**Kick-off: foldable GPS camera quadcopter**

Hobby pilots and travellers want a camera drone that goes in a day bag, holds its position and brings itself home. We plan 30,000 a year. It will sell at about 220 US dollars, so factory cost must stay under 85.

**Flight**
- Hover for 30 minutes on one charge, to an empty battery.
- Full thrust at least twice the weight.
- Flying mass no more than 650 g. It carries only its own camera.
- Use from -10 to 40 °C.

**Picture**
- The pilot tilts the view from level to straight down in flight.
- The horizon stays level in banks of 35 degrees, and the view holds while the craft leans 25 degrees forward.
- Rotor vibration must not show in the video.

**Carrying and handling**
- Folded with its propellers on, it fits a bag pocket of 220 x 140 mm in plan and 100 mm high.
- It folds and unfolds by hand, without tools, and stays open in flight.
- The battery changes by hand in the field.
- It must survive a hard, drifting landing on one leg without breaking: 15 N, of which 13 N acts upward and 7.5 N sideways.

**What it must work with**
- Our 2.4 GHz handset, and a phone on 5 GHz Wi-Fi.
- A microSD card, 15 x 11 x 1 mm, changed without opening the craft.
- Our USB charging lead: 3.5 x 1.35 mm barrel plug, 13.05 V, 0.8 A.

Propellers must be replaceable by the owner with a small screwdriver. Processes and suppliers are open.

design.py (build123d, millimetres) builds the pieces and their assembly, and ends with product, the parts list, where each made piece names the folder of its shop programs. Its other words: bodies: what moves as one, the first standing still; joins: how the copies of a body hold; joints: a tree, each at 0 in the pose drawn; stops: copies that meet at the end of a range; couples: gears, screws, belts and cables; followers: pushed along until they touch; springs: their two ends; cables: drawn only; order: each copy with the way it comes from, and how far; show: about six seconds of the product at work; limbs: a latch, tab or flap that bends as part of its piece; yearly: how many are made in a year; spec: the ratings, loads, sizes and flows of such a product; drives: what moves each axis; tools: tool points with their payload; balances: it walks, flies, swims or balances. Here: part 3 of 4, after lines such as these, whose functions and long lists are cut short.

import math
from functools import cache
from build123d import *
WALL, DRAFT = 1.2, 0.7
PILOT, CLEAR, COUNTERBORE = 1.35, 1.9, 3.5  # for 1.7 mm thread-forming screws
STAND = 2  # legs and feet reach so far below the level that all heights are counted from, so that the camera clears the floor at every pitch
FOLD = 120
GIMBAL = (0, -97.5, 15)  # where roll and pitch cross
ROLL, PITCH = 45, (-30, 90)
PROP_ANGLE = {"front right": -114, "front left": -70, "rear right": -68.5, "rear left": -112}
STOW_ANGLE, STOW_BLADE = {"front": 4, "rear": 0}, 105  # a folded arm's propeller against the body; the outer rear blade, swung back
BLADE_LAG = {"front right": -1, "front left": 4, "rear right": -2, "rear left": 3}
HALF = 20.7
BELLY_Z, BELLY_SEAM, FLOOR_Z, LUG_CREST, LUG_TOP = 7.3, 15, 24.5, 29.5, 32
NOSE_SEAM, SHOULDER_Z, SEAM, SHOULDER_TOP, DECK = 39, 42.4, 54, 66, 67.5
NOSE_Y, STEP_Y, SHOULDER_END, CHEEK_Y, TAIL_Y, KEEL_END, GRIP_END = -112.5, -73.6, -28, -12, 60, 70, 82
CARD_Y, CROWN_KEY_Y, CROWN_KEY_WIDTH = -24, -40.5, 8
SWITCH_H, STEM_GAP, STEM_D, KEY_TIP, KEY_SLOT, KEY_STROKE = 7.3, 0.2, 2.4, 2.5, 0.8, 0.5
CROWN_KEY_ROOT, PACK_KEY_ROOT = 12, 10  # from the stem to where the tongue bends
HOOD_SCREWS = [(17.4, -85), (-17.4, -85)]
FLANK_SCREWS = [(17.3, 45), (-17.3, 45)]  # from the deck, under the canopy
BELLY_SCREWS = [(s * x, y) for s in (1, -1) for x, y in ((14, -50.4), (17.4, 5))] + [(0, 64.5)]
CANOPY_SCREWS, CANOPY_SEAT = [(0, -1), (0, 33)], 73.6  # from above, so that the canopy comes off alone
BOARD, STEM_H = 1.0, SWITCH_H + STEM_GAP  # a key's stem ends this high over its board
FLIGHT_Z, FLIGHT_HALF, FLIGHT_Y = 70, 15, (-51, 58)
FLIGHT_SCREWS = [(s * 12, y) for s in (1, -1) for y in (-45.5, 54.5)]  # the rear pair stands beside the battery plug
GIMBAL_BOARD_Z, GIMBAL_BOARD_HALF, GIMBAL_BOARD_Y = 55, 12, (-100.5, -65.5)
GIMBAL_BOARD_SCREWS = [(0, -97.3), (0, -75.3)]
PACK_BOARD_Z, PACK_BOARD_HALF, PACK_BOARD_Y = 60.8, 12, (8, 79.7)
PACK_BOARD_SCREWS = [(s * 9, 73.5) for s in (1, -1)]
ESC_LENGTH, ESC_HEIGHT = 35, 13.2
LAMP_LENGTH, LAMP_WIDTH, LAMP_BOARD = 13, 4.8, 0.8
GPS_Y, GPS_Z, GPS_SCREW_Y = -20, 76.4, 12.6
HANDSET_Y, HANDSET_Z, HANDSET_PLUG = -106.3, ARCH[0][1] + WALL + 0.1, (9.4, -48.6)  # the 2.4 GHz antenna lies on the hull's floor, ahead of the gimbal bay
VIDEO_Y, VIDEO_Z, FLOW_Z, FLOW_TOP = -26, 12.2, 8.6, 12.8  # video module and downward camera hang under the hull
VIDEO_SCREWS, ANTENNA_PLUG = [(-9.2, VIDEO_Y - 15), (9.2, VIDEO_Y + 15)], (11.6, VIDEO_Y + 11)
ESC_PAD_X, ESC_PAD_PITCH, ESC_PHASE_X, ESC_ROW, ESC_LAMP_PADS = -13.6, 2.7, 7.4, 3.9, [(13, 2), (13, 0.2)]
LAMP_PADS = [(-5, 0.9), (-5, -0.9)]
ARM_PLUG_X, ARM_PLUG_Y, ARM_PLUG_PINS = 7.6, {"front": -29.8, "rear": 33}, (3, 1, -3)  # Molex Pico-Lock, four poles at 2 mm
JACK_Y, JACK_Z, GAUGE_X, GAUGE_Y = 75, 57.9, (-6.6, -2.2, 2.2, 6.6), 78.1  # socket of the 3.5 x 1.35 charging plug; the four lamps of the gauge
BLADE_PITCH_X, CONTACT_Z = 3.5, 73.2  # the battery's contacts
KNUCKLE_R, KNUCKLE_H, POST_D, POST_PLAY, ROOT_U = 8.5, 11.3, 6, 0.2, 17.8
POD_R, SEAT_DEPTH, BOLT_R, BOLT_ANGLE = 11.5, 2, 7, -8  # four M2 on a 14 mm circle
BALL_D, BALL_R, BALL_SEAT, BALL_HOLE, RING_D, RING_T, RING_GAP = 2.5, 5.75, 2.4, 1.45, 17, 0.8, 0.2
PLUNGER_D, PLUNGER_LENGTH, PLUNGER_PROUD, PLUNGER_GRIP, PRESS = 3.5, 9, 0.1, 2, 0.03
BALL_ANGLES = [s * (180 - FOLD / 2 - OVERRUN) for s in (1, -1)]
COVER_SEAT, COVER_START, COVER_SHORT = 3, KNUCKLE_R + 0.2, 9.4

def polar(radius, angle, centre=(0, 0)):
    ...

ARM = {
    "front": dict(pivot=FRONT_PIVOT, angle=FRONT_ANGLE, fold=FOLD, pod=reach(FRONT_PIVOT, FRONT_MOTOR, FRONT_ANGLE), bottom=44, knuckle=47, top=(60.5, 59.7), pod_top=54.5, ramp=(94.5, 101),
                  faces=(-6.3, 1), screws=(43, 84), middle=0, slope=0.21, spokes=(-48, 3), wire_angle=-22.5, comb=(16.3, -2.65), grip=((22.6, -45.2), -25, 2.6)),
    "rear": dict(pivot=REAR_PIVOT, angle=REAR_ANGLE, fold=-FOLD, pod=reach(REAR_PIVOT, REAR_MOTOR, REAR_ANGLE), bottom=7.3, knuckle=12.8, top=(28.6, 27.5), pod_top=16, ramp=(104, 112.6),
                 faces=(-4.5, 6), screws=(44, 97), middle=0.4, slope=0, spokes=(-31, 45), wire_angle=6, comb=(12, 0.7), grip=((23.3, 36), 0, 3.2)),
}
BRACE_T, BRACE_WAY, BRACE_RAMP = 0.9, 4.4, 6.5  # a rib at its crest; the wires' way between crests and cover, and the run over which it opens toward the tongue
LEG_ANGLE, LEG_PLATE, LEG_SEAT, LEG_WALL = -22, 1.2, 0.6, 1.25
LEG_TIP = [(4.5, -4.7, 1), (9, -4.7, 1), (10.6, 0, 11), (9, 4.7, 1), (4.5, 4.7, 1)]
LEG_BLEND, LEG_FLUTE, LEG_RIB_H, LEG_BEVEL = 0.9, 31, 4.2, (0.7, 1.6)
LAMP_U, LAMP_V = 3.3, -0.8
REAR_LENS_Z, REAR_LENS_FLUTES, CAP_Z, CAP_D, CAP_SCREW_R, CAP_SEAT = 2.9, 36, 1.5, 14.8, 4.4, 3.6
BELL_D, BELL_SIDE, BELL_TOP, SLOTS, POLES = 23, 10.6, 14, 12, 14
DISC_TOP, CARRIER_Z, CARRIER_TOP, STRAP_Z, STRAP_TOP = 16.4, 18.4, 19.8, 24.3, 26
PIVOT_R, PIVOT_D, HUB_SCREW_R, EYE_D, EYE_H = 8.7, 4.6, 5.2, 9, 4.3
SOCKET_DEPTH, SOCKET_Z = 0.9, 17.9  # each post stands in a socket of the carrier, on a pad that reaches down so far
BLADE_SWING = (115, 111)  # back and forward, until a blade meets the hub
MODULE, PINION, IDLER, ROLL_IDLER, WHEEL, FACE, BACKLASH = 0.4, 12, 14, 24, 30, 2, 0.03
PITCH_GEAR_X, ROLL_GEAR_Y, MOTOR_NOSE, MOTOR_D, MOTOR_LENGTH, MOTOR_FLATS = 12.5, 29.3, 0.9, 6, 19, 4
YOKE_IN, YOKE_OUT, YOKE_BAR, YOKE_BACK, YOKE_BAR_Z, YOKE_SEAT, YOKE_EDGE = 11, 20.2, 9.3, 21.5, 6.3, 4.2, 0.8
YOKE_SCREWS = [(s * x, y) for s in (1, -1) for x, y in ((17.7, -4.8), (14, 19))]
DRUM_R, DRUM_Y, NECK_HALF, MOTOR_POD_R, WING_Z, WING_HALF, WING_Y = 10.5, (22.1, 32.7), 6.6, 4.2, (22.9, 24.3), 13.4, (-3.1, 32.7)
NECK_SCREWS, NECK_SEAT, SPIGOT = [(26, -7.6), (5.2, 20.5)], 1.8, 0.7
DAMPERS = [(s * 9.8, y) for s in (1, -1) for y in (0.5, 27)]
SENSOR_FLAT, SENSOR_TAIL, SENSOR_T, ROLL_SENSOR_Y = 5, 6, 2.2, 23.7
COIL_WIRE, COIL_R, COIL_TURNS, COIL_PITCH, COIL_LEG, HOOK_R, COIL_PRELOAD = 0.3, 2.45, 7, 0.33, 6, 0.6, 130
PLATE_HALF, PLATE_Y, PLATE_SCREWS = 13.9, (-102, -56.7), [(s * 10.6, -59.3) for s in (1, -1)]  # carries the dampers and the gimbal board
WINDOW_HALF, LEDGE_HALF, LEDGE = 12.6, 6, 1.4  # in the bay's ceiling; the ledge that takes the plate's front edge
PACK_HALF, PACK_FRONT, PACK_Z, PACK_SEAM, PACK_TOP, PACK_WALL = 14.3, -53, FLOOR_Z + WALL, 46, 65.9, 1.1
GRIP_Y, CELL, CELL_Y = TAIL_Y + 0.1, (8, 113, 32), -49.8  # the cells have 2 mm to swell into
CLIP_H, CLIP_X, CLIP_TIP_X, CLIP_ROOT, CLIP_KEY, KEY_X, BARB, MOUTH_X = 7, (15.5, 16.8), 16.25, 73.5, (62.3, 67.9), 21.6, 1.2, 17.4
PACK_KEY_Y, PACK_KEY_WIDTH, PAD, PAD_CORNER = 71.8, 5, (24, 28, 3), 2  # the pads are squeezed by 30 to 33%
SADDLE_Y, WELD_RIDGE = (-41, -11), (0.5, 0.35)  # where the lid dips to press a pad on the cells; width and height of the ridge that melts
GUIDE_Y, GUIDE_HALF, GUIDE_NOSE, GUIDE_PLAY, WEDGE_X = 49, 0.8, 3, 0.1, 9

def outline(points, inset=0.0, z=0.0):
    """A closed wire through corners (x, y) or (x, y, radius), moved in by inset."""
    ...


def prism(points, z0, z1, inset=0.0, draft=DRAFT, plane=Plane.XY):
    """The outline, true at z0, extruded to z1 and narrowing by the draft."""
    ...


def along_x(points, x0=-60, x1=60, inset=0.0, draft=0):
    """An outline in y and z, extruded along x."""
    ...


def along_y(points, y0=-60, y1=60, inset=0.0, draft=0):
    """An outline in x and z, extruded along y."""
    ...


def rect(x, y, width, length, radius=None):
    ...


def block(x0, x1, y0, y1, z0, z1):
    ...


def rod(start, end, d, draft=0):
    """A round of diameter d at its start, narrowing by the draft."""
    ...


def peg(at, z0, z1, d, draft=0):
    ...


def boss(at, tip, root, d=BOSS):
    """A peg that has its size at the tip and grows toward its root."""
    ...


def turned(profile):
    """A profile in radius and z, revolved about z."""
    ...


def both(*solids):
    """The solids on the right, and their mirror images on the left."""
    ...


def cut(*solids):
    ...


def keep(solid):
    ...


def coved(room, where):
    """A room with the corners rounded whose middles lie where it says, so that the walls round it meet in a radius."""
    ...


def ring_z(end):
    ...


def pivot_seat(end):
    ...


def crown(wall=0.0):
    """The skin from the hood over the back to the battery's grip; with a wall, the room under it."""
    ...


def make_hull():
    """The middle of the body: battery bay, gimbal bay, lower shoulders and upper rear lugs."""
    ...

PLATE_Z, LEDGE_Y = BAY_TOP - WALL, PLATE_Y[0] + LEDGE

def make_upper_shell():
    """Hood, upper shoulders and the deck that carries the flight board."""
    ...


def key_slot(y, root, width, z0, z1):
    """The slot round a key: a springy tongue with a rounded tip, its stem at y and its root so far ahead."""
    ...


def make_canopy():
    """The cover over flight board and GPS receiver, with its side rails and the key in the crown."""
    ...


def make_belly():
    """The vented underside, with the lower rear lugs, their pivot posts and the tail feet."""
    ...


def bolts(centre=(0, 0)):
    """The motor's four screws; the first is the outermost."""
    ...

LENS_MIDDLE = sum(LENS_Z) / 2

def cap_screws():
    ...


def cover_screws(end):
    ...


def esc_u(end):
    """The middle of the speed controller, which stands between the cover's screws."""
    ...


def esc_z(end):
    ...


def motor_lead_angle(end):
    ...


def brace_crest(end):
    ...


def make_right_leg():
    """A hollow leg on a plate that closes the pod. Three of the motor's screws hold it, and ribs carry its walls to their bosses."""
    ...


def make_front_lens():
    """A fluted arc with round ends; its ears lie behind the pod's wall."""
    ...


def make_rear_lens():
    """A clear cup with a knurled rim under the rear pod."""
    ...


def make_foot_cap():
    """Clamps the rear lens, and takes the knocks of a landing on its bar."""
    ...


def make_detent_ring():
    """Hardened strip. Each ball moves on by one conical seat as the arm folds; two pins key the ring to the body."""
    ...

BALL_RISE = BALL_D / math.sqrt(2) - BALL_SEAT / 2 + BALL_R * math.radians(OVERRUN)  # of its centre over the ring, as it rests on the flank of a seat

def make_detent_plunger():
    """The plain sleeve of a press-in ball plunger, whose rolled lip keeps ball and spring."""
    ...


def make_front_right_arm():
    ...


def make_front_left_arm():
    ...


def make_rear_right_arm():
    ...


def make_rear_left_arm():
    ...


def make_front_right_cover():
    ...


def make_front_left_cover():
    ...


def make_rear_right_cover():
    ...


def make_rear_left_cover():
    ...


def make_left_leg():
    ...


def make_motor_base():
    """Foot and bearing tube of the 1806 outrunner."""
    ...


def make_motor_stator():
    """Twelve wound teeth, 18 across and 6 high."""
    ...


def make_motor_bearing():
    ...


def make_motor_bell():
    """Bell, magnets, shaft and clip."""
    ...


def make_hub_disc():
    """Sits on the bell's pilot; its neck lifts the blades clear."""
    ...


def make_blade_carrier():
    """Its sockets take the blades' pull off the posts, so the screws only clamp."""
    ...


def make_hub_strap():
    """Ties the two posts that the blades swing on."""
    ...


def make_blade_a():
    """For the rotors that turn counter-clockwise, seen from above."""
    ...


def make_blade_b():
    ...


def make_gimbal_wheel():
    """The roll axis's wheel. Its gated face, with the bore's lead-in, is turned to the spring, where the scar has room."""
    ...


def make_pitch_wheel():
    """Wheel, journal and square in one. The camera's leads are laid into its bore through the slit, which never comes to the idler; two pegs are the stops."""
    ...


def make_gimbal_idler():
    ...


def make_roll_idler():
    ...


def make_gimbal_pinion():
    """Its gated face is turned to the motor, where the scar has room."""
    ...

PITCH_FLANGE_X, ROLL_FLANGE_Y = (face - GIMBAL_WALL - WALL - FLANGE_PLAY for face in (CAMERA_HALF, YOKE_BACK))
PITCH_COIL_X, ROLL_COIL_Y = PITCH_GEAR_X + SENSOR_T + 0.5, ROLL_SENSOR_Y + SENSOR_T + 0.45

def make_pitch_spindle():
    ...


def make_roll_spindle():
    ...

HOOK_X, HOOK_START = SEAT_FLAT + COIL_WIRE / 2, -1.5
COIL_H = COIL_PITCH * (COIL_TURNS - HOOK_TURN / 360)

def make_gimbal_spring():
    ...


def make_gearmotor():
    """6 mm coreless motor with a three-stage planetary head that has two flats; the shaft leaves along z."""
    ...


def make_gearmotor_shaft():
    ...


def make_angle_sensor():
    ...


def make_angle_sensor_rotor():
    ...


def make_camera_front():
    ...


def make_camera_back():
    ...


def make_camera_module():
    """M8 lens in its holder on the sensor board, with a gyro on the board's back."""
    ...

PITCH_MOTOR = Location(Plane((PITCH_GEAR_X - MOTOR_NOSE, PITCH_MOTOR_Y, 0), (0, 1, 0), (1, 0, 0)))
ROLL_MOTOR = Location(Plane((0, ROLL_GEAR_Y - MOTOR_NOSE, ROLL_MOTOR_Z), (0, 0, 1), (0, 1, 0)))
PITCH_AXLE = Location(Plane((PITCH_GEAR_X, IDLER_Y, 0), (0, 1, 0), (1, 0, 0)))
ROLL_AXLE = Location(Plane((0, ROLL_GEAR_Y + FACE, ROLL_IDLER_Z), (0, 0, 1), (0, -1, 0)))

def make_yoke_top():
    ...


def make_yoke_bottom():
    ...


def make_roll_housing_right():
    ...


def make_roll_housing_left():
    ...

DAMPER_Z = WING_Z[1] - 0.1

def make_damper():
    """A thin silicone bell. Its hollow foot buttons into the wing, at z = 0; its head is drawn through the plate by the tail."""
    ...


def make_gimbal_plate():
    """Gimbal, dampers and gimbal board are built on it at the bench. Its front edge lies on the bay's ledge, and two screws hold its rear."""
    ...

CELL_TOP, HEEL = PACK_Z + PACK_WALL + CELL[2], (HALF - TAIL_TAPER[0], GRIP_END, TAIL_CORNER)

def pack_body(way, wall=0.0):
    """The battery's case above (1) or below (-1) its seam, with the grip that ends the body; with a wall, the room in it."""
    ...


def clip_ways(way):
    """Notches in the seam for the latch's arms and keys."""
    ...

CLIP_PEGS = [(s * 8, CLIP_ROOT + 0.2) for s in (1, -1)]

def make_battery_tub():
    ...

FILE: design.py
def tub_blank():
    """The tub as moulded: a ridge along its rim directs the welder's energy, and melts into a film across the seam."""
    (width, height), side = WELD_RIDGE, [(PACK_HALF, PACK_FRONT, 2), (PACK_HALF, GRIP_Y), (HALF, GRIP_Y), HEEL]
    rim, crest = side + [(-p[0], *p[1:]) for p in side[::-1]], 0.06
    foot = PACK_SEAM - height * (width + crest) / 2 / PACK_WALL
    outer, inner = (Solid.make_loft([outline(rim, (PACK_WALL + s * width) / 2, foot), outline(rim, (PACK_WALL + s * crest) / 2, foot + height)], ruled=True) for s in (-1, 1))
    with BuildPart() as p:
        add(make_battery_tub())
        cut(prism(rim, foot, PACK_SEAM + 1, -0.2, 0) - prism(rim, foot, PACK_SEAM + 1, PACK_WALL + 0.02, 0))
        add(outer.cut(inner, *clip_ways(-1)))
    return p.part


def lid_ports():
    """The opening for the aircraft's contact blades; those for the charging plug and the gauge's lamps."""
    tail = [(0, JACK_Z, 4.6), *((x, PACK_BOARD_Z + BOARD + 0.9, 1.4) for x in GAUGE_X)]
    return [along_y(rect(0, CONTACT_Z, 11, 4, 0.6), GRIP_Y + 2.2, GRIP_Y - 1, draft=-1), *(rod((x, GRIP_END - 3, z), (x, GRIP_END + 1, z), d, -1) for x, z, d in tail)]


def pack_guides():
    """The pointed rib and the two wedges on the lid."""
    rib_side = [(0.2, GUIDE_Y), (GUIDE_HALF, GUIDE_Y + GUIDE_NOSE), (GUIDE_HALF, GRIP_Y + 1)]
    crest = DECK - WALL - GUIDE_PLAY
    wedge = along_x([(GUIDE_Y + 1, PACK_TOP - 0.1), (GUIDE_Y + 5, crest), (GRIP_Y + 1, crest), (GRIP_Y + 1, PACK_TOP - 0.1)], WEDGE_X - 0.6, WEDGE_X + 0.6)
    return [prism(rib_side + [(-x, y) for x, y in rib_side[::-1]], PACK_TOP - 0.1, DECK, draft=0.55), *both(wedge)]


def make_battery_lid():
    with BuildPart(mode=Mode.PRIVATE) as bosses:
        add([boss(at, PACK_BOARD_Z + BOARD, 85) for at in PACK_BOARD_SCREWS] + [boss((0, PACK_KEY_Y), PACK_BOARD_Z + BOARD + STEM_H, 85, STEM_D)])
        keep(crown(PACK_WALL / 2))
    with BuildPart() as p:
        add(pack_body(1))
        cut(coved(pack_body(1, PACK_WALL), lambda at: at.Z > PACK_SEAM), *clip_ways(1), *lid_ports())
        add(bosses.solids() + [boss((s * 10.6, PACK_BOARD_Y[0] + 2), PACK_BOARD_Z + BOARD, PACK_TOP - 0.5, 2) for s in (1, -1)])
        add(pack_guides())
        cut(*(peg(at, PACK_BOARD_Z, PACK_BOARD_Z + BOARD + 8, PILOT) for at in PACK_BOARD_SCREWS), key_slot(PACK_KEY_Y, PACK_KEY_ROOT, PACK_KEY_WIDTH, 70, 85))
    return p.part


def make_battery_latch():
    """A springy U: pinching its keys draws both barbs in from behind the hull's tail."""
    (inner, outer), catch = CLIP_X, TAIL_Y - WALL - 0.6
    side = [(inner - 3, CLIP_ROOT + 2.2), (outer, CLIP_ROOT - 0.5), (outer + 0.25, CLIP_KEY[1] - 1.5), (KEY_X - 2.4, CLIP_KEY[1] - 1.5), (KEY_X - 2.4, CLIP_KEY[1]), (KEY_X, CLIP_KEY[1], 0.6), (KEY_X, CLIP_KEY[0], 0.6),
            (KEY_X - 2.4, CLIP_KEY[0]), (KEY_X - 2.4, CLIP_KEY[0] + 2), (outer + 0.35, CLIP_KEY[0] + 2), (MOUTH_X - 0.1, catch), (MOUTH_X + BARB, catch), (MOUTH_X + BARB, catch - 0.6), (MOUTH_X - 0.3, catch - 3.4),
            (CLIP_TIP_X, catch - 3.4), (inner, CLIP_ROOT - 1.8, 0.8), (6.4, CLIP_ROOT - 1.8), (4.6, CLIP_ROOT + 0.2)]
    plan = side + [(-p[0], *p[1:]) for p in side[::-1]]
    with BuildPart() as p:
        add([prism(plan, PACK_SEAM, PACK_SEAM + s * CLIP_H / 2) for s in (1, -1)])
        cut(*(peg(at, 40, 52, 2.2) for at in CLIP_PEGS))
    return p.part


def make_cell():
    with BuildPart() as p:
        Box(*CELL, align=(Align.CENTER, Align.MIN, Align.MIN))
        fillet(p.edges().filter_by(Axis.Y), 1.5)
    return p.part


def make_cell_pad():
    with BuildPart() as p:
        with BuildSketch():
            RectangleRounded(*PAD[:2], PAD_CORNER)
        extrude(amount=PAD[2])
    return p.part


def blade_end(x, y0, y1, grow):
    """A contact blade's section at y0, grown all round by so much at y1."""
    return Solid.make_loft([Plane.XZ * outline(rect(x, CONTACT_Z, 0.8, 3), -more, -y) for y, more in ((y0, 0), (y1, grow))], ruled=True)


def make_battery_socket():
    """Stands on the battery's board; its slits face the aircraft, each with a funnel."""
    face = GRIP_Y + 1.8
    with BuildPart() as p:
        add(block(-6, 6, face, GRIP_Y + 7.4, PACK_BOARD_Z + BOARD, CONTACT_Z + 2.4))
        for x in (-BLADE_PITCH_X, 0, BLADE_PITCH_X):
            cut(blade_end(x, face, GRIP_Y + 6.8, 0), blade_end(x, face + 0.8, face, 0.5))
    return p.part


def make_battery_plug():
    """Three pointed blades on the flight board's rear edge."""
    with BuildPart() as p:
        add(block(-6.5, 6.5, FLIGHT_Y[1] - 7, FLIGHT_Y[1], FLIGHT_Z + BOARD, CONTACT_Z + 2.2))
        for x in (-BLADE_PITCH_X, 0, BLADE_PITCH_X):
            blade = block(x - 0.4, x + 0.4, FLIGHT_Y[1] - 1, GRIP_Y + 6.3, CONTACT_Z - 1.4, CONTACT_Z + 1.4)
            add(blade.chamfer(0.3, None, blade.faces().sort_by(Axis.Y)[-1].edges()))
    return p.part


# ---------------------------------------------------------------- boards, modules and screws
def bare_board(half, ends, holes=(), wide=(), thickness=BOARD):
    with BuildPart() as p:
        with BuildSketch():
            with Locations((0, sum(ends) / 2)):
                RectangleRounded(2 * half, ends[1] - ends[0], 1)
            for places, d in ((holes, 2), (wide, 5)):
                if places:
                    with Locations(*places):
                        Circle(d / 2, mode=Mode.SUBTRACT)
        extrude(amount=thickness)
    return p.part


def make_flight_board():
    return bare_board(FLIGHT_HALF, FLIGHT_Y, FLIGHT_SCREWS, CANOPY_SCREWS)


def make_gimbal_board():
    return bare_board(GIMBAL_BOARD_HALF, GIMBAL_BOARD_Y, GIMBAL_BOARD_SCREWS)


def make_battery_board():
    return bare_board(PACK_BOARD_HALF, PACK_BOARD_Y, PACK_BOARD_SCREWS)


def make_speed_controller():
    return bare_board(ESC_LENGTH / 2, (-ESC_HEIGHT / 2, ESC_HEIGHT / 2))


def make_lamp_board():
    return bare_board(LAMP_LENGTH / 2, (-LAMP_WIDTH / 2, LAMP_WIDTH / 2), thickness=LAMP_BOARD)


def make_gps_module():
    """An 18 mm ceramic patch on top, the shielded receiver and the compass below."""
    with BuildPart() as p:
        add(bare_board(11, (-15.2, 15.2), [(0, s * GPS_SCREW_Y) for s in (1, -1)]))
        add([prism(rect(0, 0, 18, 18, 2), BOARD, BOARD + 4, draft=0), peg((1.5, 0), BOARD + 4, BOARD + 4.4, 2), block(-7, 7, -8, 5, -1.6, 0), block(7.5, 10, 7, 9.5, -0.9, 0), block(3, 10, 11.2, 15.2, -2, 0)])
    return p.part


def make_video_module():
    """Processor and Wi-Fi radio under a heat spreader; the microSD socket opens to the right, and the antennas' two U.FL sockets face down."""
    with BuildPart() as p:
        add(bare_board(13, (-18, 18), [(x, y - VIDEO_Y) for x, y in VIDEO_SCREWS]))
        add([block(-1, 13, CARD_Y - VIDEO_Y - 7, CARD_Y - VIDEO_Y + 7, -1.7, 0), block(-11, 5, -10, 12, BOARD, BOARD + 2.2), block(-6, 6, -17.5, -13.5, BOARD, BOARD + 1.6)])
        add([block(x, x + 1, -10, 12, BOARD + 2.2, BOARD + 6) for x in (-11, -8, -5, -2, 1, 4)] + [peg((s * ANTENNA_PLUG[0], ANTENNA_PLUG[1] - VIDEO_Y), 0, -1.2, 2) for s in (1, -1)])
        cut(block(0, 14, CARD_Y - VIDEO_Y - 5.6, CARD_Y - VIDEO_Y + 5.6, -1.4, -0.3))  # microSD, 15 x 11 x 1
    return p.part


def make_flow_camera():
    with BuildPart() as p:
        add([peg((0, 0), -0.9, 0, 3.3), block(-4, 4, -5, 2.8, 0, 3.4), block(-6, 6, -6, 6, 3.4, FLOW_TOP - FLOW_Z)])
    return p.part


def make_handset_antenna():
    """A printed 2.4 GHz strip."""
    with BuildPart() as p:
        Box(30, 3.6, 0.6, align=(Align.CENTER, Align.CENTER, Align.MIN))
    return p.part


def make_antenna():
    """A printed 5 GHz strip."""
    with BuildPart() as p:
        Box(0.6, 4.4, 32, align=(Align.CENTER, Align.CENTER, Align.MIN))
    return p.part


@cache
def make_screw(d, length, tapping=True):
    """A pan head with a cross recess."""
    r, high = (0.95 * d, 0.83 * d) if tapping else (d, 0.8 * d)
    tip = [(0.09 * d, -length), (d / 2, 0.8 * d - length)] if tapping else [(0.38 * d, -length), (d / 2, 0.12 * d - length)]
    with BuildPart() as p:
        add(turned([(0, -length), *tip, (d / 2, 0), (r, 0), (r, 0.55 * high), (0.66 * r, high), (0, high)]))
        with Locations((0, 0, high)):
            for angle in (0, 90):
                Box(1.1 * r, 0.25 * r, high, rotation=(0, 0, angle), mode=Mode.SUBTRACT)
    return p.part


def make_ball():
    with BuildPart() as p:
        Sphere(BALL_D / 2)
    return p.part


# ---------------------------------------------------------------- places
CORNERS = [("front", 1), ("front", -1), ("rear", 1), ("rear", -1)]
FRONTS, REARS = CORNERS[:2], CORNERS[2:]
CLOCKWISE, COUNTER = [CORNERS[0], CORNERS[3]], [CORNERS[1], CORNERS[2]]
BODY, UPSIDE_DOWN = Pos(0, 0, STAND), Rot(180, 0, 0)
X, Y, Z = (1, 0, 0), (0, 1, 0), (0, 0, 1)
LEFT, FORWARD, DOWN = (-1, 0, 0), (0, -1, 0), (0, 0, -1)


def label(end, side):
    return f"{end} {'right' if side > 0 else 'left'}"

def on_arm(end, side, at=(0, 0), z=0.0, turn=0.0):
    """A place on the right arm, or its mirror image on the left one."""
    arm = ARM[end]
    heading = arm["angle"] if side > 0 else 180 - arm["angle"]
    return BODY * Location((side * arm["pivot"][0], arm["pivot"][1], 0), heading) * Location((at[0], side * at[1], z), side * turn)


def on_pod(end, side, z=0.0, turn=0.0):
    return on_arm(end, side, ARM[end]["pod"], z, turn)


def on_motor(end, side):
    return on_pod(end, side, ARM[end]["pod_top"], BOLT_ANGLE)


def on_rotor(end, side):
    return Location(on_motor(end, side).position, PROP_ANGLE[label(end, side)])


def on_blades(end, side):
    return [on_rotor(end, side) * Rot(0, 0, a) * Pos(PIVOT_R, 0, (CARRIER_TOP + STRAP_Z - EYE_H) / 2) * Rot(0, 0, lag) for a, lag in ((0, 0), (180, BLADE_LAG[label(end, side)]))]


def on_balls(end, side, rise):
    return [on_arm(end, side, polar(BALL_R, a), ring_z(end) + RING_T + rise) for a in BALL_ANGLES]


def on_esc(end, side):
    return on_arm(end, side, (esc_u(end), ARM[end]["middle"]), esc_z(end)) * Rot(side * 90, 0, 0) * Pos(0, 0, -BOARD / 2)


def on_lamp(end, side):
    if end == "front":
        return on_pod(end, side, LENS_MIDDLE - 0.3) * Location(Plane((LAMP_U, side * LAMP_V, 0), (0, side, 0), X))
    return on_pod(end, side, ARM[end]["bottom"] + WALL, BOLT_ANGLE + 315) * UPSIDE_DOWN


def on_gimbal(at=(0, 0, 0), axis=Z, first=X, turn=0.0):
    return BODY * Pos(*GIMBAL) * Location(Plane(at, first, axis)) * Rot(0, 0, turn)


def from_below(places, z):
    return [BODY * Pos(*at, z) * UPSIDE_DOWN for at in places]


def from_above(places, z):
    return [BODY * Pos(*at, z) for at in places]


DRIVES = [on_gimbal() * PITCH_MOTOR, on_gimbal() * ROLL_MOTOR]
IDLERS = [on_gimbal() * PITCH_AXLE * Rot(0, 0, 180 / IDLER), on_gimbal() * ROLL_AXLE * Rot(0, 0, 180 / ROLL_IDLER)]
SENSORS = [on_gimbal((-PITCH_GEAR_X, 0, 0), LEFT, Z), on_gimbal((0, ROLL_SENSOR_Y, 0), Y, DOWN)]
COILS = [on_gimbal((-PITCH_COIL_X, 0, 0), LEFT, Y), on_gimbal((0, ROLL_COIL_Y, 0), Y, DOWN)]
FOAM_PLACES = [Location((0, CELL_Y, CELL_TOP - CELL[2] / 2), (90, 0, 0)), Pos(0, PACK_BOARD_Y[0] + PAD[1] / 2, PACK_BOARD_Z - PAD[2]), Pos(0, sum(SADDLE_Y) / 2, CELL_TOP)]

if __name__ == "__main__":
    long_screw, short_screw = make_screw(1.7, 6), make_screw(1.7, 4.5)
    base, stator, bearing, bell = make_motor_base(), make_motor_stator(), make_motor_bearing(), make_motor_bell()
    disc, carrier, strap, blade_a, blade_b = make_hub_disc(), make_blade_carrier(), make_hub_strap(), make_blade_a(), make_blade_b()
    ring, ball, plunger, esc, lamp = make_detent_ring(), make_ball(), make_detent_plunger(), make_speed_controller(), make_lamp_board()
    front_lens, rear_lens, cap, antenna, damper, cell = make_front_lens(), make_rear_lens(), make_foot_cap(), make_antenna(), make_damper(), make_cell()
    coil, pinion, motor, shaft = make_gimbal_spring(), make_gimbal_pinion(), make_gearmotor(), make_gearmotor_shaft()
    sensor, sensor_rotor = make_angle_sensor(), make_angle_sensor_rotor()
    assembly = Compound(children=[
        BODY * make_hull(),  # Hull-1
        BODY * make_upper_shell(),  # Upper shell-1
        BODY * make_canopy(),  # Canopy-1
        BODY * make_belly(),  # Belly-1
        *[at * long_screw for at in from_below(HOOD_SCREWS, NOSE_SEAM - WALL) + from_above(FLANK_SCREWS, SEAM + WALL)],  # Shell screw
        *[at * long_screw for at in from_below(BELLY_SCREWS, BELLY_SEAM - WALL)],  # Belly screw
        *[at * long_screw for at in from_above(CANOPY_SCREWS, CANOPY_SEAT + WALL)],  # Canopy screw
        *[on_arm(*c, z=pivot_seat(c[0])) * UPSIDE_DOWN * long_screw for c in CORNERS],  # Pivot screw
        BODY * Pos(0, 0, FLIGHT_Z) * make_flight_board(),  # Flight board-1
        BODY * make_battery_plug(),  # Battery plug-1
        BODY * Pos(0, HANDSET_Y, HANDSET_Z) * make_handset_antenna(),  # Handset antenna-1
        BODY * Pos(0, GPS_Y, GPS_Z) * make_gps_module(),  # GPS module-1
        BODY * Pos(0, 0, GIMBAL_BOARD_Z) * make_gimbal_board(),  # Gimbal board-1
        BODY * Pos(0, VIDEO_Y, VIDEO_Z) * make_video_module(),  # Video module-1
        BODY * Pos(0, 0, FLOW_Z) * make_flow_camera(),  # Downward camera-1
        *[at * short_screw for at in from_above(FLIGHT_SCREWS, FLIGHT_Z + BOARD) + from_below([(0, GPS_Y + s * GPS_SCREW_Y) for s in (1, -1)], GPS_Z)],  # Board screw
        *[at * short_screw for at in from_above(GIMBAL_BOARD_SCREWS, GIMBAL_BOARD_Z + BOARD) + from_below(VIDEO_SCREWS, VIDEO_Z) + from_below(PACK_BOARD_SCREWS, PACK_BOARD_Z)],  # Board screw
        BODY * make_gimbal_plate(),  # Gimbal plate-1
        *[at * long_screw for at in from_below(PLATE_SCREWS, PLATE_Z)],  # Plate screw
        on_arm("front", 1) * make_front_right_arm(),  # Front right arm-1
        on_arm("front", -1) * make_front_left_arm(),  # Front left arm-1
        on_arm("rear", 1) * make_rear_right_arm(),  # Rear right arm-1
        on_arm("rear", -1) * make_rear_left_arm(),  # Rear left arm-1
        on_arm("front", 1) * make_front_right_cover(),  # Front right cover-1
        on_arm("front", -1) * make_front_left_cover(),  # Front left cover-1
        on_arm("rear", 1) * make_rear_right_cover(),  # Rear right cover-1
        on_arm("rear", -1) * make_rear_left_cover(),  # Rear left cover-1
        *[on_arm(end, s, at, ARM[end]["bottom"] + COVER_SEAT) * UPSIDE_DOWN * long_screw for end, s in CORNERS for at in cover_screws(end)],  # Cover screw
        *[on_arm(end, s, z=ring_z(end), turn=ARM[end]["fold"] / 2) * ring for end, s in CORNERS],  # Detent ring
        *[at * ball for c in CORNERS for at in on_balls(*c, BALL_RISE)],  # Detent ball
        *[at * plunger for c in CORNERS for at in on_balls(*c, RING_GAP - PLUNGER_PROUD)],  # Detent plunger
        *[on_esc(*c) * esc for c in CORNERS],  # Speed controller
        *[on_lamp(*c) * lamp for c in FRONTS],  # Front lamp board
        *[on_lamp(*c) * lamp for c in REARS],  # Rear lamp board
        on_pod("front", 1) * make_right_leg(),  # Right leg-1
        on_pod("front", -1) * make_left_leg(),  # Left leg-1
        *[on_pod(*c) * front_lens for c in FRONTS],  # Front lens
        *[on_pod(*c, LEG_WALL + 0.05 - STAND, LEG_ANGLE) * Location((LEG_TIP[0][0] + LEG_WALL + 0.3, 0, 0), (0, -0.63, 0)) * antenna for c in FRONTS],  # Antenna
        *[on_pod(*c, turn=BOLT_ANGLE + 45) * rear_lens for c in REARS],  # Rear lens
        *[on_pod(*c, turn=BOLT_ANGLE + 45) * cap for c in REARS],  # Foot cap
        *[on_arm(*c, at, CAP_SEAT) * UPSIDE_DOWN * long_screw for c in REARS for at in cap_screws()],  # Cap screw
        *[on_motor(*c) * base for c in CORNERS],  # Motor base
        *[on_motor(*c) * stator for c in CORNERS],  # Motor stator
        *[on_motor(*c) * Pos(0, 0, z) * bearing for c in CORNERS for z in (-0.5, 7.9)],  # Motor bearing
        *[on_rotor(*c) * bell for c in CORNERS],  # Motor bell
        *[on_arm(*c, at, ARM["front"]["bottom"] + LEG_SEAT) * UPSIDE_DOWN * make_screw(2, 10, False) for c in FRONTS for at in bolts(ARM["front"]["pod"])[1:]],  # Leg screw
        *[on_arm(e, s, at, ARM[e]["pod_top"] - SEAT_DEPTH - WALL) * UPSIDE_DOWN * make_screw(2, 4, False) for e, s in CORNERS for at in bolts(ARM[e]["pod"])[:1 if e == "front" else 4]],  # Motor screw
        *[on_rotor(*c) * disc for c in CORNERS],  # Hub disc
        *[on_rotor(*c) * carrier for c in CORNERS],  # Blade carrier
        *[on_rotor(*c) * strap for c in CORNERS],  # Hub strap
        *[at * blade_a for c in COUNTER for at in on_blades(*c)],  # Propeller blade A
        *[at * blade_b for c in CLOCKWISE for at in on_blades(*c)],  # Propeller blade B
        *[on_rotor(*c) * Pos(s * PIVOT_R, 0, SOCKET_Z) * UPSIDE_DOWN * make_screw(2, 6) for c in CORNERS for s in (1, -1)],  # Blade screw
        *[on_rotor(*c) * Pos(0, s * HUB_SCREW_R, CARRIER_TOP) * make_screw(2, 8, False) for c in CORNERS for s in (1, -1)],  # Hub screw
        on_gimbal() * make_roll_housing_right(),  # Roll housing right-1
        on_gimbal() * make_roll_housing_left(),  # Roll housing left-1
        *[on_gimbal((x, y, DAMPER_Z)) * damper for x, y in DAMPERS],  # Damper
        on_gimbal() * make_yoke_top(),  # Yoke top-1
        on_gimbal() * make_yoke_bottom(),  # Yoke bottom-1
        *[on_gimbal((*at, -YOKE_SEAT), DOWN) * make_screw(1.4, 8) for at in YOKE_SCREWS],  # Yoke screw
        *[on_gimbal((-NECK_SEAT, *at), LEFT, Y) * make_screw(1.4, 6) for at in NECK_SCREWS],  # Housing screw
        on_gimbal() * make_camera_front(),  # Camera front-1
        on_gimbal() * make_camera_back(),  # Camera back-1
        on_gimbal() * make_camera_module(),  # Camera module-1
        on_gimbal((-PITCH_FLANGE_X, 0, 0), LEFT, Y) * make_pitch_spindle(),  # Pitch spindle-1
        on_gimbal((PITCH_GEAR_X, 0, 0), X, Y) * make_pitch_wheel(),  # Pitch wheel-1
        on_gimbal((0, ROLL_FLANGE_Y, 0), Y, DOWN) * make_roll_spindle(),  # Roll spindle-1
        on_gimbal((0, ROLL_GEAR_Y + FACE, 0), FORWARD, DOWN) * make_gimbal_wheel(),  # Gimbal wheel-1
        IDLERS[0] * make_gimbal_idler(),  # Gimbal idler-1
        IDLERS[1] * make_roll_idler(),  # Roll idler-1
        *[at * motor for at in DRIVES],  # Gimbal motor
        *[at * shaft for at in DRIVES],  # Gimbal motor shaft
        *[at * Pos(0, 0, MOTOR_NOSE + FACE) * UPSIDE_DOWN * pinion for at in DRIVES],  # Gimbal pinion
        *[at * sensor for at in SENSORS],  # Angle potentiometer
        *[Location(at.position, axle.orientation) * sensor_rotor for at, axle in zip(SENSORS, COILS)],  # Potentiometer rotor
        *[at * coil for at in COILS],  # Gimbal spring
        BODY * make_battery_tub(),  # Battery tub-1
        BODY * make_battery_lid(),  # Battery lid-1
        BODY * make_battery_latch(),  # Battery latch-1
        *[BODY * Pos(k * CELL[0], CELL_Y, PACK_Z + PACK_WALL) * cell for k in (-1, 0, 1)],  # Battery cell
        *[BODY * at * make_cell_pad() for at in FOAM_PLACES],  # Cell pad
        BODY * Pos(0, 0, PACK_BOARD_Z) * make_battery_board(),  # Battery board-1
        BODY * make_battery_socket(),  # Battery socket-1
    ])


# ---------------------------------------------------------------- the product
def made(name, material, finish):
    return {name: {"folder": name.lower().replace(" ", "_"), "material": material, "finish": finish}}


def copies(name, *numbers):
    return [f"{name}-{n}" for n in numbers]


def share(name, k, each):
    """The k-th corner's copies of a piece that every corner has several of."""
    return copies(name, *range(each * (k - 1) + 1, each * k + 1))


def stowed(end, side):
    """By how much a rotor is turned, so that its propeller clears the body when the arm is folded."""
    return (90 + side * STOW_ANGLE[end] - side * ARM[end]["fold"] - PROP_ANGLE[label(end, side)] + 90) % 180 - 90


def where(place):
    return [round(v, 3) for v in place.position]


GREY, BLACK = "#3d3e42 plastic", "#1b1b1d plastic"
MOTOR = "brushless outrunner motor 1806, 1050 KV, 11.4 V 80 W"
GEARMOTOR = "coreless DC motor with 136:1 planetary gear head, 6 x 19, 3.3 V 0.4 W"
PLUNGER = "spring ball plunger, plain sleeve 3.5 x 9, ball 2.5, stroke 0.8, 12 to 18 N"
POTENTIOMETER = "rotary position potentiometer 10k, 11 mm"
pieces = {}
for name in ("Hull", "Upper shell", "Canopy", "Belly", "Right leg", "Left leg", "Foot cap", "Battery tub", "Battery lid", *(f"{label(*c).capitalize()} {part}" for part in ("arm", "cover") for c in CORNERS)):
    pieces |= made(name, "PC-ABS", GREY)
for name in ("Roll housing right", "Roll housing left", "Yoke top", "Yoke bottom", "Camera front", "Camera back", "Gimbal plate"):
    pieces |= made(name, "PC-ABS", "#2f3033 plastic")
for name in ("Hub disc", "Blade carrier", "Hub strap", "Propeller blade A", "Propeller blade B"):
    pieces |= made(name, "PA6-GF30", BLACK)
for name in ("Pitch spindle", "Roll spindle", "Battery latch"):
    pieces |= made(name, "acetal (POM)", BLACK)
for name in ("Gimbal wheel", "Pitch wheel", "Gimbal pinion"):
    pieces |= made(name, "acetal (POM)", "white plastic")
for name in ("Flight board", "Gimbal board", "Battery board", "Speed controller", "Front lamp board", "Rear lamp board"):
    pieces |= made(name, "FR4", "green")
pieces |= made("Front lens", "PC", "clear") | made("Rear lens", "PC", "clear") | made("Damper", "silicone", "black rubber") | made("Cell pad", "foam", "black foam")
for name in ("Gimbal idler", "Roll idler"):
    pieces |= made(name, "PA6", "white plastic")
pieces |= made("Detent ring", "stainless steel 420", "stainless steel") | made("Gimbal spring", "stainless spring steel 301", "stainless steel")
pieces["Battery tub"]["set"] = True
# The M2 screws come with a dry locking patch on their threads
for names, size in ((("Shell", "Belly", "Canopy", "Pivot", "Cover", "Cap", "Plate"), "TAPPING 1.7x6"), (("Board",), "TAPPING 1.7x4.5"), (("Yoke",), "TAPPING 1.4x8"), (("Housing",), "TAPPING 1.4x6"),
                    (("Blade",), "TAPPING 2x6"), (("Leg",), "ISO7045 M2x10"), (("Motor",), "ISO7045 M2x4"), (("Hub",), "ISO7045 M2x8")):
    pieces |= {f"{name} screw": {"bought": size, "finish": "nickel" if name == "Leg" else "blackened steel"} for name in names}
pieces |= {
    "Detent plunger": {"bought": PLUNGER, "material": "stainless steel 303", "finish": "stainless steel", "grams": 0.35},
    "Detent ball": {"bought": PLUNGER, "material": "bearing steel 100Cr6", "finish": "steel", "grams": 0.06},
    "Motor base": {"bought": MOTOR, "material": "aluminium 6061-T6", "finish": "black aluminium", "grams": 2.4,
                   "threads": [{"male": False, "d": 2, "pitch": 0.4, "from": [*polar(BOLT_R, a), -SEAT_DEPTH], "to": [*polar(BOLT_R, a), 1]} for a in (0, 90, 180, 270)]},
    "Motor stator": {"bought": MOTOR, "material": "copper", "finish": "copper", "grams": 8.6},
    "Motor bearing": {"bought": MOTOR, "material": "bearing steel 100Cr6", "finish": "steel", "grams": 0.2},
    "Motor bell": {"bought": MOTOR, "material": "aluminium 6061-T6", "finish": "aluminium", "grams": 8.6,
                   "threads": [{"male": False, "d": 2, "pitch": 0.4, "from": [0, s * HUB_SCREW_R, BELL_TOP], "to": [0, s * HUB_SCREW_R, 11.6]} for s in (1, -1)]},
    "Gimbal motor": {"bought": GEARMOTOR, "material": "steel", "finish": "nickel", "grams": 1.2},
    "Gimbal motor shaft": {"bought": GEARMOTOR, "material": "steel", "finish": "steel", "grams": 0.1},
    "Angle potentiometer": {"bought": POTENTIOMETER, "material": "PBT-GF30", "finish": "black plastic", "grams": 0.3},
    "Potentiometer rotor": {"bought": POTENTIOMETER, "material": "PBT-GF30", "finish": "white plastic", "grams": 0.06},
    "Camera module": {"bought": "camera module 2560 x 1440, M8 lens f/2.5 108 degrees, with gyro, 3.3 V", "material": "glass", "finish": "#3b2c52 plastic", "grams": 3},
    "Video module": {"bought": "5 GHz Wi-Fi video module with microSD socket, 5 V 2.5 W", "material": "FR4", "finish": "black plastic", "grams": 10},
    "GPS module": {"bought": "GPS receiver module with 18 mm patch antenna and compass, 3.3 V", "material": "FR4", "finish": "#d9c3a5 plastic", "grams": 9},
    "Downward camera": {"bought": "optical flow camera module, 3.3 V", "material": "FR4", "finish": "black plastic", "grams": 1},
    "Antenna": {"bought": "5 GHz strip antenna 32 x 4.4", "material": "FR4", "finish": "black plastic", "grams": 0.3},
    "Handset antenna": {"bought": "2.4 GHz strip antenna 30 x 3.6", "material": "FR4", "finish": "black plastic", "grams": 0.3},
    "Battery cell": {"bought": "lithium polymer pouch cell 8032113, 3.8 V 3000 mAh (11.4 Wh)", "material": "aluminium foil pouch", "finish": "aluminium", "grams": 61},
    "Battery plug": {"bought": "blade connector plug, 3 poles, 30 A", "material": "brass C260", "finish": "brass", "grams": 1.5},
    "Battery socket": {"bought": "blade connector socket, 3 poles, 30 A", "material": "PBT-GF30 V0", "finish": "black plastic", "grams": 2},
}

bodies, joints, stops, followers, springs, drives, joins, groups, props = {"frame": ["Hull-1"]}, [], [], [], [], [], [], [], []
for k, (end, side) in enumerate(CORNERS, 1):
    name, front = label(end, side), end == "front"
    arm, cover = (f"{name.capitalize()} {part}-1" for part in ("arm", "cover"))
    leg = "Right leg-1" if side > 0 else "Left leg-1"
    n = k if front else k - 2
    lamp_board, balls, sleeves = f"{end.capitalize()} lamp board-{n}", share("Detent ball", k, 2), share("Detent plunger", k, 2)
    motor_screws = copies("Motor screw", k) if front else copies("Motor screw", *range(4 * n - 1, 4 * n + 3))
    motor_fixed = [f"Motor base-{k}", f"Motor stator-{k}", *share("Motor bearing", k, 2)]
    lamp_parts = [leg, f"Front lens-{n}", f"Antenna-{n}", *share("Leg screw", n, 3)] if front else [f"Rear lens-{n}", f"Foot cap-{n}", *share("Cap screw", n, 2)]
    blades = share("Propeller blade B", CLOCKWISE.index((end, side)) + 1, 2) if (end, side) in CLOCKWISE else share("Propeller blade A", COUNTER.index((end, side)) + 1, 2)
    bodies[f"{name} arm"] = [arm, cover, *share("Cover screw", k, 2), f"Speed controller-{k}", lamp_board, *sleeves, *motor_fixed, *motor_screws, *lamp_parts]
    bodies[f"{name} rotor"] = [f"Motor bell-{k}", f"Hub disc-{k}", f"Blade carrier-{k}", f"Hub strap-{k}", *share("Blade screw", k, 2), *share("Hub screw", k, 2)]
    fold, swing = side * ARM[end]["fold"], BLADE_SWING[:: 1 if (end, side) in COUNTER else -1]
    # The rear arms fold first; each propeller is turned to lie beside the body.
    stow = {f"{label(e, side)} rotor": stowed(e, side) for e in (("front", "rear") if front else ("rear",))}
    joints += [
        {"name": f"{name} fold", "type": "hinge", "on": "frame", "moves": f"{name} arm", "at": where(on_arm(end, side, z=pivot_seat(end))), "axis": Z, "range": sorted([0, fold]),
         "after": {**stow, f"{label('rear', side)} fold": -side * FOLD} if front else {**stow, f"{name} blade 2": side * STOW_BLADE}, "holds_by": [balls[0], f"Detent ring-{k}"]},
        {"name": f"{name} rotor", "type": "hinge", "on": f"{name} arm", "moves": f"{name} rotor", "at": where(on_motor(end, side) * Pos(0, 0, 5)), "axis": Z},
    ]
    for j, (blade, place) in enumerate(zip(blades, on_blades(end, side)), 1):
        bodies[f"{name} blade {j}"] = [blade]
        joints.append({"name": f"{name} blade {j}", "type": "hinge", "on": f"{name} rotor", "moves": f"{name} blade {j}", "at": where(place * Pos(0, 0, EYE_H / 2)), "axis": Z,
                       "range": [a - (j - 1) * BLADE_LAG[name] for a in (-swing[0], swing[1])], "holds_by": "load"})
    stops += [{"joint": f"{name} fold", "at": at, "between": [arm, "Hull-1"]} for at in (0, fold)]
    for j, (ball_copy, place) in enumerate(zip(balls, on_balls(end, side, BALL_RISE)), 1):
        body, joint = f"{name} ball {j}", f"{name} detent {j}"
        bodies[body] = [ball_copy]
        joints.append({"name": joint, "type": "slide", "on": f"{name} arm", "moves": body, "at": where(place), "axis": Z, "range": [0, 0.5]})
        followers.append({"joint": joint, "between": [ball_copy, f"Detent ring-{k}"], "toward": -1})
    # The winding has 0.84 ohm and gives 9.1 mN m an ampere. Hover: 1.4 N at 4,700 rpm, 0.02 N m and 15 W.
    # Full duty: 3.4 N at 7,300 rpm, 0.05 N m and 5.5 A on 11.6 V; on a pack just off the charger 7,600 rpm and 6 A.
    drives.append({"joint": f"{name} rotor", "by": [f"Motor stator-{k}", f"Motor bell-{k}"], "rated": 0.03, "peak": 0.05, "speed": 43800})
    joins += [[lamp_board, leg if front else arm, "glue"]] + ([[f"Antenna-{n}", leg, "glue"]] if front else []) + [[sleeve, arm, "press"] for sleeve in sleeves]
    joins.append([f"Detent ring-{k}", "Hull-1" if front else "Belly-1", "press"])
    below = lambda *names, travel=15: {"put": list(names), "from": DOWN, "travel": travel}
    above = lambda *names, travel=15: {"put": list(names), "from": Z, "travel": travel}
    steps = [{"put": [arm]}, above(*motor_fixed, f"Motor bell-{k}"), below(*motor_screws), below(f"Speed controller-{k}", travel=25), below(cover), below(*share("Cover screw", k, 2))]
    if front:
        groups.append({"group": f"{name} leg", "steps": [{"put": [leg]}, above(f"Antenna-{n}", travel=55), above(lamp_board)]})
        steps += [below(f"Front lens-{n}"), below(f"@{name} leg"), below(*share("Leg screw", n, 3), travel=60)]
    else:
        steps += [below(lamp_board), below(f"Rear lens-{n}"), below(f"Foot cap-{n}"), below(*share("Cap screw", n, 2))]
    groups.append({"group": f"{name} arm", "steps": steps + [below(*unit) for unit in zip(sleeves, balls)]})
    groups.append({"group": f"{name} propeller", "steps": [{"put": [f"Hub strap-{k}"]}, below(*blades), below(f"Blade carrier-{k}"), below(*share("Blade screw", k, 2))]})
    props += [above(f"Hub disc-{k}"), above(f"@{name} propeller"), above(*share("Hub screw", k, 2))]

bodies |= {
    "yoke": ["Yoke top-1", "Yoke bottom-1", *copies("Yoke screw", 1, 2, 3, 4), "Roll spindle-1", "Gimbal wheel-1", "Potentiometer rotor-2", "Gimbal motor-1", "Angle potentiometer-1", "Gimbal spring-1"],
    "camera": ["Camera front-1", "Camera back-1", "Camera module-1", "Pitch spindle-1", "Pitch wheel-1", "Potentiometer rotor-1"],
    "pitch idler": ["Gimbal idler-1"],
    "pitch pinion": ["Gimbal pinion-1", "Gimbal motor shaft-1"],
    "roll idler": ["Roll idler-1"],
    "roll pinion": ["Gimbal pinion-2", "Gimbal motor shaft-2"],
    "battery": ["Battery tub-1", "Battery lid-1", "Battery latch-1", *copies("Battery cell", 1, 2, 3), *copies("Cell pad", 1, 2, 3), "Battery board-1", "Battery socket-1", *copies("Board screw", 11, 12)],
}
LATCH_TURN = 7
joints += [
    {"name": "roll", "type": "hinge", "on": "frame", "moves": "yoke", "at": where(on_gimbal((0, DRUM_Y[0] + 0.6, 0))), "axis": Y, "range": [-ROLL, ROLL]},
    {"name": "pitch", "type": "hinge", "on": "yoke", "moves": "camera", "at": where(on_gimbal()), "axis": X, "range": PITCH},
    {"name": "battery", "type": "slide", "on": "frame", "moves": "battery", "at": where(BODY * Pos(0, 0, PACK_SEAM)), "axis": Y, "range": [0, TAIL_Y - PACK_FRONT + 2], "comes_out": True,
     "after": {"right latch": LATCH_TURN, "left latch": LATCH_TURN}, "holds_by": ["Battery latch-1", "Hull-1"]},
]
couples = []
for k, (axis, way, base, moved, wheel, idler_copy, teeth) in enumerate((("pitch", X, "yoke", "camera", "Pitch wheel-1", "Gimbal idler-1", IDLER), ("roll", Y, "frame", "yoke", "Gimbal wheel-1", "Roll idler-1", ROLL_IDLER))):
    motor_copy, shaft_copy, pinion_copy = (f"Gimbal {part}-{k + 1}" for part in ("motor", "motor shaft", "pinion"))
    joints += [{"name": f"{axis} {part}", "type": "hinge", "on": base, "moves": f"{axis} {part}", "at": where(place), "axis": way} for part, place in (("idler", IDLERS[k] * Pos(0, 0, FACE / 2)), ("pinion", DRIVES[k]))]
    couples += [{"follows": f"{axis} idler", "drive": axis, "ratio": -WHEEL / teeth, "between": [idler_copy, wheel]},
                {"follows": f"{axis} pinion", "drive": f"{axis} idler", "ratio": -teeth / PINION, "between": [pinion_copy, idler_copy]}]
    drives.append({"joint": axis, "by": [motor_copy, shaft_copy], "rated": 0.01, "peak": 0.03, "speed": 240})
    springs.append({"copy": f"Gimbal spring-{k + 1}", "from": [moved, where(COILS[k] * Pos(HOOK_X, HOOK_START, 0))], "to": [base, where(COILS[k] * Pos(COIL_R, COIL_LEG, COIL_H))]})
    joins.append([pinion_copy, shaft_copy, "press"])
# The battery's case is welded ultrasonically. The gears are a light press on D-shaped seats: the flats carry the torque, and ribs keep them on
joins += [["Camera front-1", "Camera back-1", "glue"], ["Camera module-1", "Camera front-1", "glue"], ["Downward camera-1", "Hull-1", "glue"], ["Handset antenna-1", "Hull-1", "glue"], ["Battery tub-1", "Battery lid-1", "weld"],
          ["Battery plug-1", "Flight board-1", "solder"], ["Battery socket-1", "Battery board-1", "solder"], ["Cell pad-2", "Battery board-1", "glue"], ["Gimbal wheel-1", "Roll spindle-1", "press"],
          *(["Battery cell-2", other, "glue"] for other in ("Battery cell-1", "Battery cell-3", "Battery tub-1", *copies("Cell pad", 1, 2, 3))),
          *([f"Damper-{k}", other, "snap"] for k in (1, 2, 3, 4) for other in ("Gimbal plate-1", f"Roll housing {'right' if k < 3 else 'left'}-1"))]


def put(way, *names, travel=15):
    return {"put": list(names), "from": way, "travel": travel}


# Every lead is plugged while both of its sockets lie open: the gimbal's at the bench, the video module's before the belly goes on, and the flight board's before the canopy.
# The battery's board is stuck on the cells by its two-sided pad, and their leads are soldered to it before it goes into the lid.
order = groups + [
    {"group": "camera", "steps": [{"put": ["Camera back-1"]}, put(FORWARD, "Pitch spindle-1", "Pitch wheel-1"), put(FORWARD, "Camera module-1"), put(FORWARD, "Camera front-1", travel=20),
                                  put(LEFT, "Angle potentiometer-1", "Potentiometer rotor-1"), put(LEFT, "Gimbal spring-1")]},
    {"group": "pitch drive", "steps": [{"put": ["Gimbal motor-1", "Gimbal motor shaft-1"]}, put(X, "Gimbal pinion-1")]},
    {"group": "roll drive", "steps": [{"put": ["Gimbal motor-2", "Gimbal motor shaft-2"]}, put(Y, "Gimbal pinion-2")]},
    {"group": "pitch stage", "steps": [{"put": ["@camera"]}, put(X, "Gimbal idler-1"), put(LEFT, "@pitch drive", travel=35)]},
    {"group": "gimbal", "steps": [{"put": ["Yoke bottom-1"]}, put(Z, "@pitch stage"), put(Z, "Roll spindle-1"), put(Z, "Yoke top-1"), put(DOWN, *copies("Yoke screw", 1, 2, 3, 4)),
                                  put(Y, "Angle potentiometer-2", "Potentiometer rotor-2"), put(Y, "Gimbal spring-2"), put(Y, "Gimbal wheel-1"), put(Y, "Roll idler-1"), put(FORWARD, "@roll drive", travel=25),
                                  put(LEFT, "Roll housing left-1", travel=30), put(X, "Roll housing right-1", travel=30), put(LEFT, *copies("Housing screw", 1, 2)), put(Z, *copies("Damper", 1, 2, 3, 4)),
                                  put(Z, "Gimbal plate-1"), put(Z, "Gimbal board-1"), put(Z, *copies("Board screw", 7, 8))]},
    {"group": "flight board", "steps": [{"put": ["Flight board-1"]}, put(Z, "Battery plug-1")]},
    {"group": "canopy", "steps": [{"put": ["Canopy-1"]}, put(DOWN, "GPS module-1"), put(DOWN, *copies("Board screw", 5, 6))]},
    {"group": "belly", "steps": [{"put": ["Belly-1"]}, put(Z, *copies("Detent ring", 3, 4))]},
    {"group": "battery board", "steps": [{"put": ["Battery board-1"]}, put(Z, "Battery socket-1"), put(DOWN, "Cell pad-2")]},
    {"group": "cells", "steps": [{"put": ["Battery cell-2"]}, put(LEFT, "Battery cell-1"), put(X, "Battery cell-3"), put(FORWARD, "Cell pad-1"), put(Z, "Cell pad-3"), put(Z, "@battery board")]},
    {"group": "battery lid", "steps": [{"put": ["Battery lid-1"]}, put(DOWN, "@cells", travel=35), put(DOWN, *copies("Board screw", 11, 12), travel=25)]},
    {"group": "battery", "steps": [{"put": ["Battery tub-1"]}, *(put(Z, c, travel=35) for c in ("Battery latch-1", "@battery lid"))]},
    {"put": ["Hull-1"]}, put(Z, "Handset antenna-1", travel=20), put(Z, *copies("Detent ring", 1, 2), travel=20), put(Z, "@front right arm", travel=20), put(Z, "@front left arm", travel=20),
    put(Z, "Upper shell-1", travel=30), put(DOWN, *copies("Shell screw", 1, 2)), put(Z, *copies("Shell screw", 3, 4), travel=25), put(DOWN, *copies("Pivot screw", 1, 2), travel=25),
    put(DOWN, "Video module-1"), put(DOWN, *copies("Board screw", 9, 10)), put(DOWN, "Downward camera-1"),
    {"put": ["@gimbal"], "path": [[0, LEDGE + 0.4, 0], [0, 0, -55]]}, put(DOWN, *copies("Plate screw", 1, 2), travel=45),
    put(DOWN, "@rear right arm", travel=40), put(DOWN, "@rear left arm", travel=40), put(DOWN, "@belly", travel=45), put(DOWN, *copies("Belly screw", 1, 2, 3, 4, 5)), put(DOWN, *copies("Pivot screw", 3, 4), travel=25),
    put(Z, "@flight board"), put(Z, *copies("Board screw", 1, 2, 3, 4)), put(Z, "@canopy"), put(Z, *copies("Canopy screw", 1, 2), travel=25), *props, put(Y, "@battery", travel=120),
]

# ---------------------------------------------------------------- wiring
def lead(d, colour, way):
    """A wire along corners (body, point); each corner is rounded to four diameters, where its neighbours allow."""
    points = [Vector(p) for _, p in way]
    runs = [b - a for a, b in zip(points, points[1:])]
    turns = [0, *(math.tan(math.radians(a.get_angle(b)) / 2) for a, b in zip(runs, runs[1:])), 0]
    through = []
    for k, (body, _) in enumerate(way):
        sides = [j for j in (k - 1, k) if 0 <= j < len(runs)]
        radius = min(BEND * max(d, 1), *(0.99 * runs[j].length / (turns[j] + turns[j + 1] + 1e-6) for j in sides))
        for j in sides:
            heading = runs[j].normalized()
            at = points[k] + heading * (radius * turns[k] * (1 if j == k else -1))
            if not through or (at - Vector(through[-1][1])).length > d:
                through.append([body, [round(v, 2) for v in at], [round(v, 3) for v in heading]])
    return {"d": d, "finish": f"{colour} rubber", "through": through}


def on(body, *points, side=1):
    return [(body, (side * x, y, z + STAND)) for x, y, z in points]


def in_arm(end, side, *points, centre=(0, 0)):
    return [(f"{label(end, side)} arm", on_arm(end, side, (centre[0] + u, centre[1] + v), z).position) for u, v, z in points]


def on_board(end, side, place, *points):
    return [(f"{label(end, side)} arm", (place * Pos(*p)).position) for p in points]


def in_gimbal(body, *points):
    return [(body, on_gimbal(p).position) for p in points]


def through_hinge(end, side, radius, shift, high, low):
    """Down through the slot in a knuckle's roof."""
    slot = Vector(radius, shift).rotate(Axis.Z, ARM[end]["wire_angle"])
    return in_arm(end, side, (slot.X, slot.Y, high), (slot.X, slot.Y, low))


def through_grip(end, z):
    """Straight between the two ribs over a knuckle."""
    at, heading, _ = ARM[end]["grip"]
    return [(*polar(step, heading, at), z) for step in (-1.8, 2.2)]


def under_braces(end, k):
    """The level of one of three wires that pass under an arm's ribs, one on another."""
    return brace_crest(end) - BRACE_WAY / 2 + k * LAY

def harness(end, side, k):
    """One of the three wires from their plug on the flight board round the pivot to a speed controller; k = 1 lies outermost and uppermost."""
    arm, row, drop = ARM[end], ARM_PLUG_Y[end] - ARM_PLUG_PINS[1 - side * k] * side, FLIGHT_HALF + 1.4
    above, level, pad_z = arm["knuckle"] + KNUCKLE_H + 3.4, arm["knuckle"] + 5.3 + k * LAY, esc_z(end) + k * ESC_PAD_PITCH
    stacked, (u, v), under = above + k * LAY, arm["comb"], under_braces(end, k)
    if end == "front":
        inside = [(drop, row, 64.6 + 0.4 * k), (18.6 + 0.3 * k, -42.2, stacked), *through_grip(end, stacked), (33.3 + 1.3 * k, -49 + 1.1 * k, above + 0.5)]
        tongue = [(u - 3.4, v, level), (u + 2.4 + 0.6 * k, v, level), (u + 7.4 + 0.6 * k, -3.6, under), (arm["screws"][0] + 0.5 - 2 * k, -3.6, under)]
    else:
        inside = [(drop, row, 63.4), (drop, arm["grip"][0][1] - k * LAY, stacked), *through_grip(end, stacked), (33 + k * LAY, 40.5 - 0.9 * k, above + 0.5)]
        tongue = [(u + 5.8 + 0.6 * k, v, level), (u + 13.2 + 0.6 * k, -2, under), (35.5 - 0.6 * k, -2.3, under), (41, -2.55, pad_z), (arm["screws"][0] + 1, -2.55, pad_z)]
    return [*on("frame", (ARM_PLUG_X + 4.2, row, FLIGHT_Z + BOARD + 1), (drop, row, FLIGHT_Z + BOARD + 1), *inside, side=side), *through_hinge(end, side, 6.5 + k * LAY, 0, above + 0.5, level), *in_arm(end, side, *tongue),
            *on_board(end, side, on_esc(end, side), (ESC_PAD_X, side * k * ESC_PAD_PITCH, BOARD + POWER_WIRE / 2))]


def phase(end, side, k):
    """One of the three wires from a speed controller up through the motor's seat to its winding."""
    arm = ARM[end]
    slot = Vector(7.7, k * LAY * (1 if end == "front" else -1)).rotate(Axis.Z, motor_lead_angle(end)) + Vector(*arm["pod"])
    v, under, low = arm["middle"] - 3.7, under_braces(end, k), arm["bottom"] + (2.9 + 0.9 * k if end == "front" else 1.95)
    run = [(esc_u(end) + ESC_LENGTH / 2 + 1 + 0.6 * k, v, under), (arm["screws"][1] + 3, v, under), (99, slot.Y - 0.6, low) if end == "front" else (110, slot.Y, low)]
    return [*on_board(end, side, on_esc(end, side), (ESC_PHASE_X, side * k * ESC_ROW, BOARD + POWER_WIRE / 2)),
            *in_arm(end, side, (esc_u(end) + ESC_PHASE_X + 4, v, esc_z(end) + 3.4 * k), *run, (slot.X, slot.Y, low), (slot.X, slot.Y, arm["pod_top"] + 1.9))]


def lamp_wire(end, side, k):
    arm, (x, y) = ARM[end], LAMP_PADS[k]
    v, z, face = arm["middle"] + 3.3, brace_crest(end) - 1.4 + side * (0.5 - k) * RIBBON, LAMP_BOARD + FINE_WIRE / 2 + 0.2
    if end == "front":
        low = arm["bottom"] + 0.9
        over = arm["bottom"] + LEG_RIB_H + 0.5 + k * FINE_WIRE
        pod = in_arm(end, side, (-18.5 + k, 6, z), (-16.5 + k, 2.4, over + 0.8), (-13, -1.3, over), (-7.6, -3.2, over), (-2.2, -2.6 - k * 0.3, over), (0.8, -3.4 - k * 0.7, low), (LAMP_U + face + 1.3, -4.2 - k * 0.7, low), centre=arm["pod"])
    else:
        pod = [*in_arm(end, side, (110, 2 + k * 0.7, arm["bottom"] + 2)), *on_board(end, side, on_lamp(end, side), (x + 0.4 - k * 0.8, side * 7.8, -0.6), (x + 0.4 - k * 0.8, side * 3.8, face))]
    return [*on_board(end, side, on_esc(end, side), (*ESC_LAMP_PADS[k], -FINE_WIRE / 2)), *in_arm(end, side, (esc_u(end) + 17, v, z), (arm["screws"][1] + 2, v, z)), *pod,
            *on_board(end, side, on_lamp(end, side), (x, y, face))]


def coax(side):
    """From the video module up a cheek, through a front arm and down its leg."""
    pod, (u, v), drop, under = ARM["front"]["pod"], ARM["front"]["comb"], polar(6.8, LEG_ANGLE - 12), brace_crest("front") - 0.6
    return [*on("frame", (*ANTENNA_PLUG, VIDEO_Z - 1.2), (ANTENNA_PLUG[0], -7, VIDEO_Z - 1.2), (17.2, -3, 15.5), (17.2, -3, 48), (17, -41, 58.6), *through_grip("front", 59.3), (34.6, -50.6, 60.2), side=side),
            *through_hinge("front", side, 7.15, 1, 60.2, 55), *in_arm("front", side, (u - 3.4, v, 55.2), (u + 3, v, 55.2), (u + 8.6, -2.1, under), (38, 4.1, under), (97, 4.1, under), (102, 2.4, 50.2)), *in_arm("front", side, (-2.6, 2.9, 49.6), (0.6, -3.6, 45.3), (*drop, 45.3), (*polar(6.4, LEG_ANGLE), 32 - STAND), centre=pod)]


def side_by_side(points):
    """Four cores from the flight board: 5 V, ground and a serial pair."""
    return [lead(FINE_WIRE, colour, on("frame", *((x + (k - 1.5) * RIBBON, y, z) for x, y, z in points))) for k, colour in enumerate(("red", "black", "white", "yellow"))]
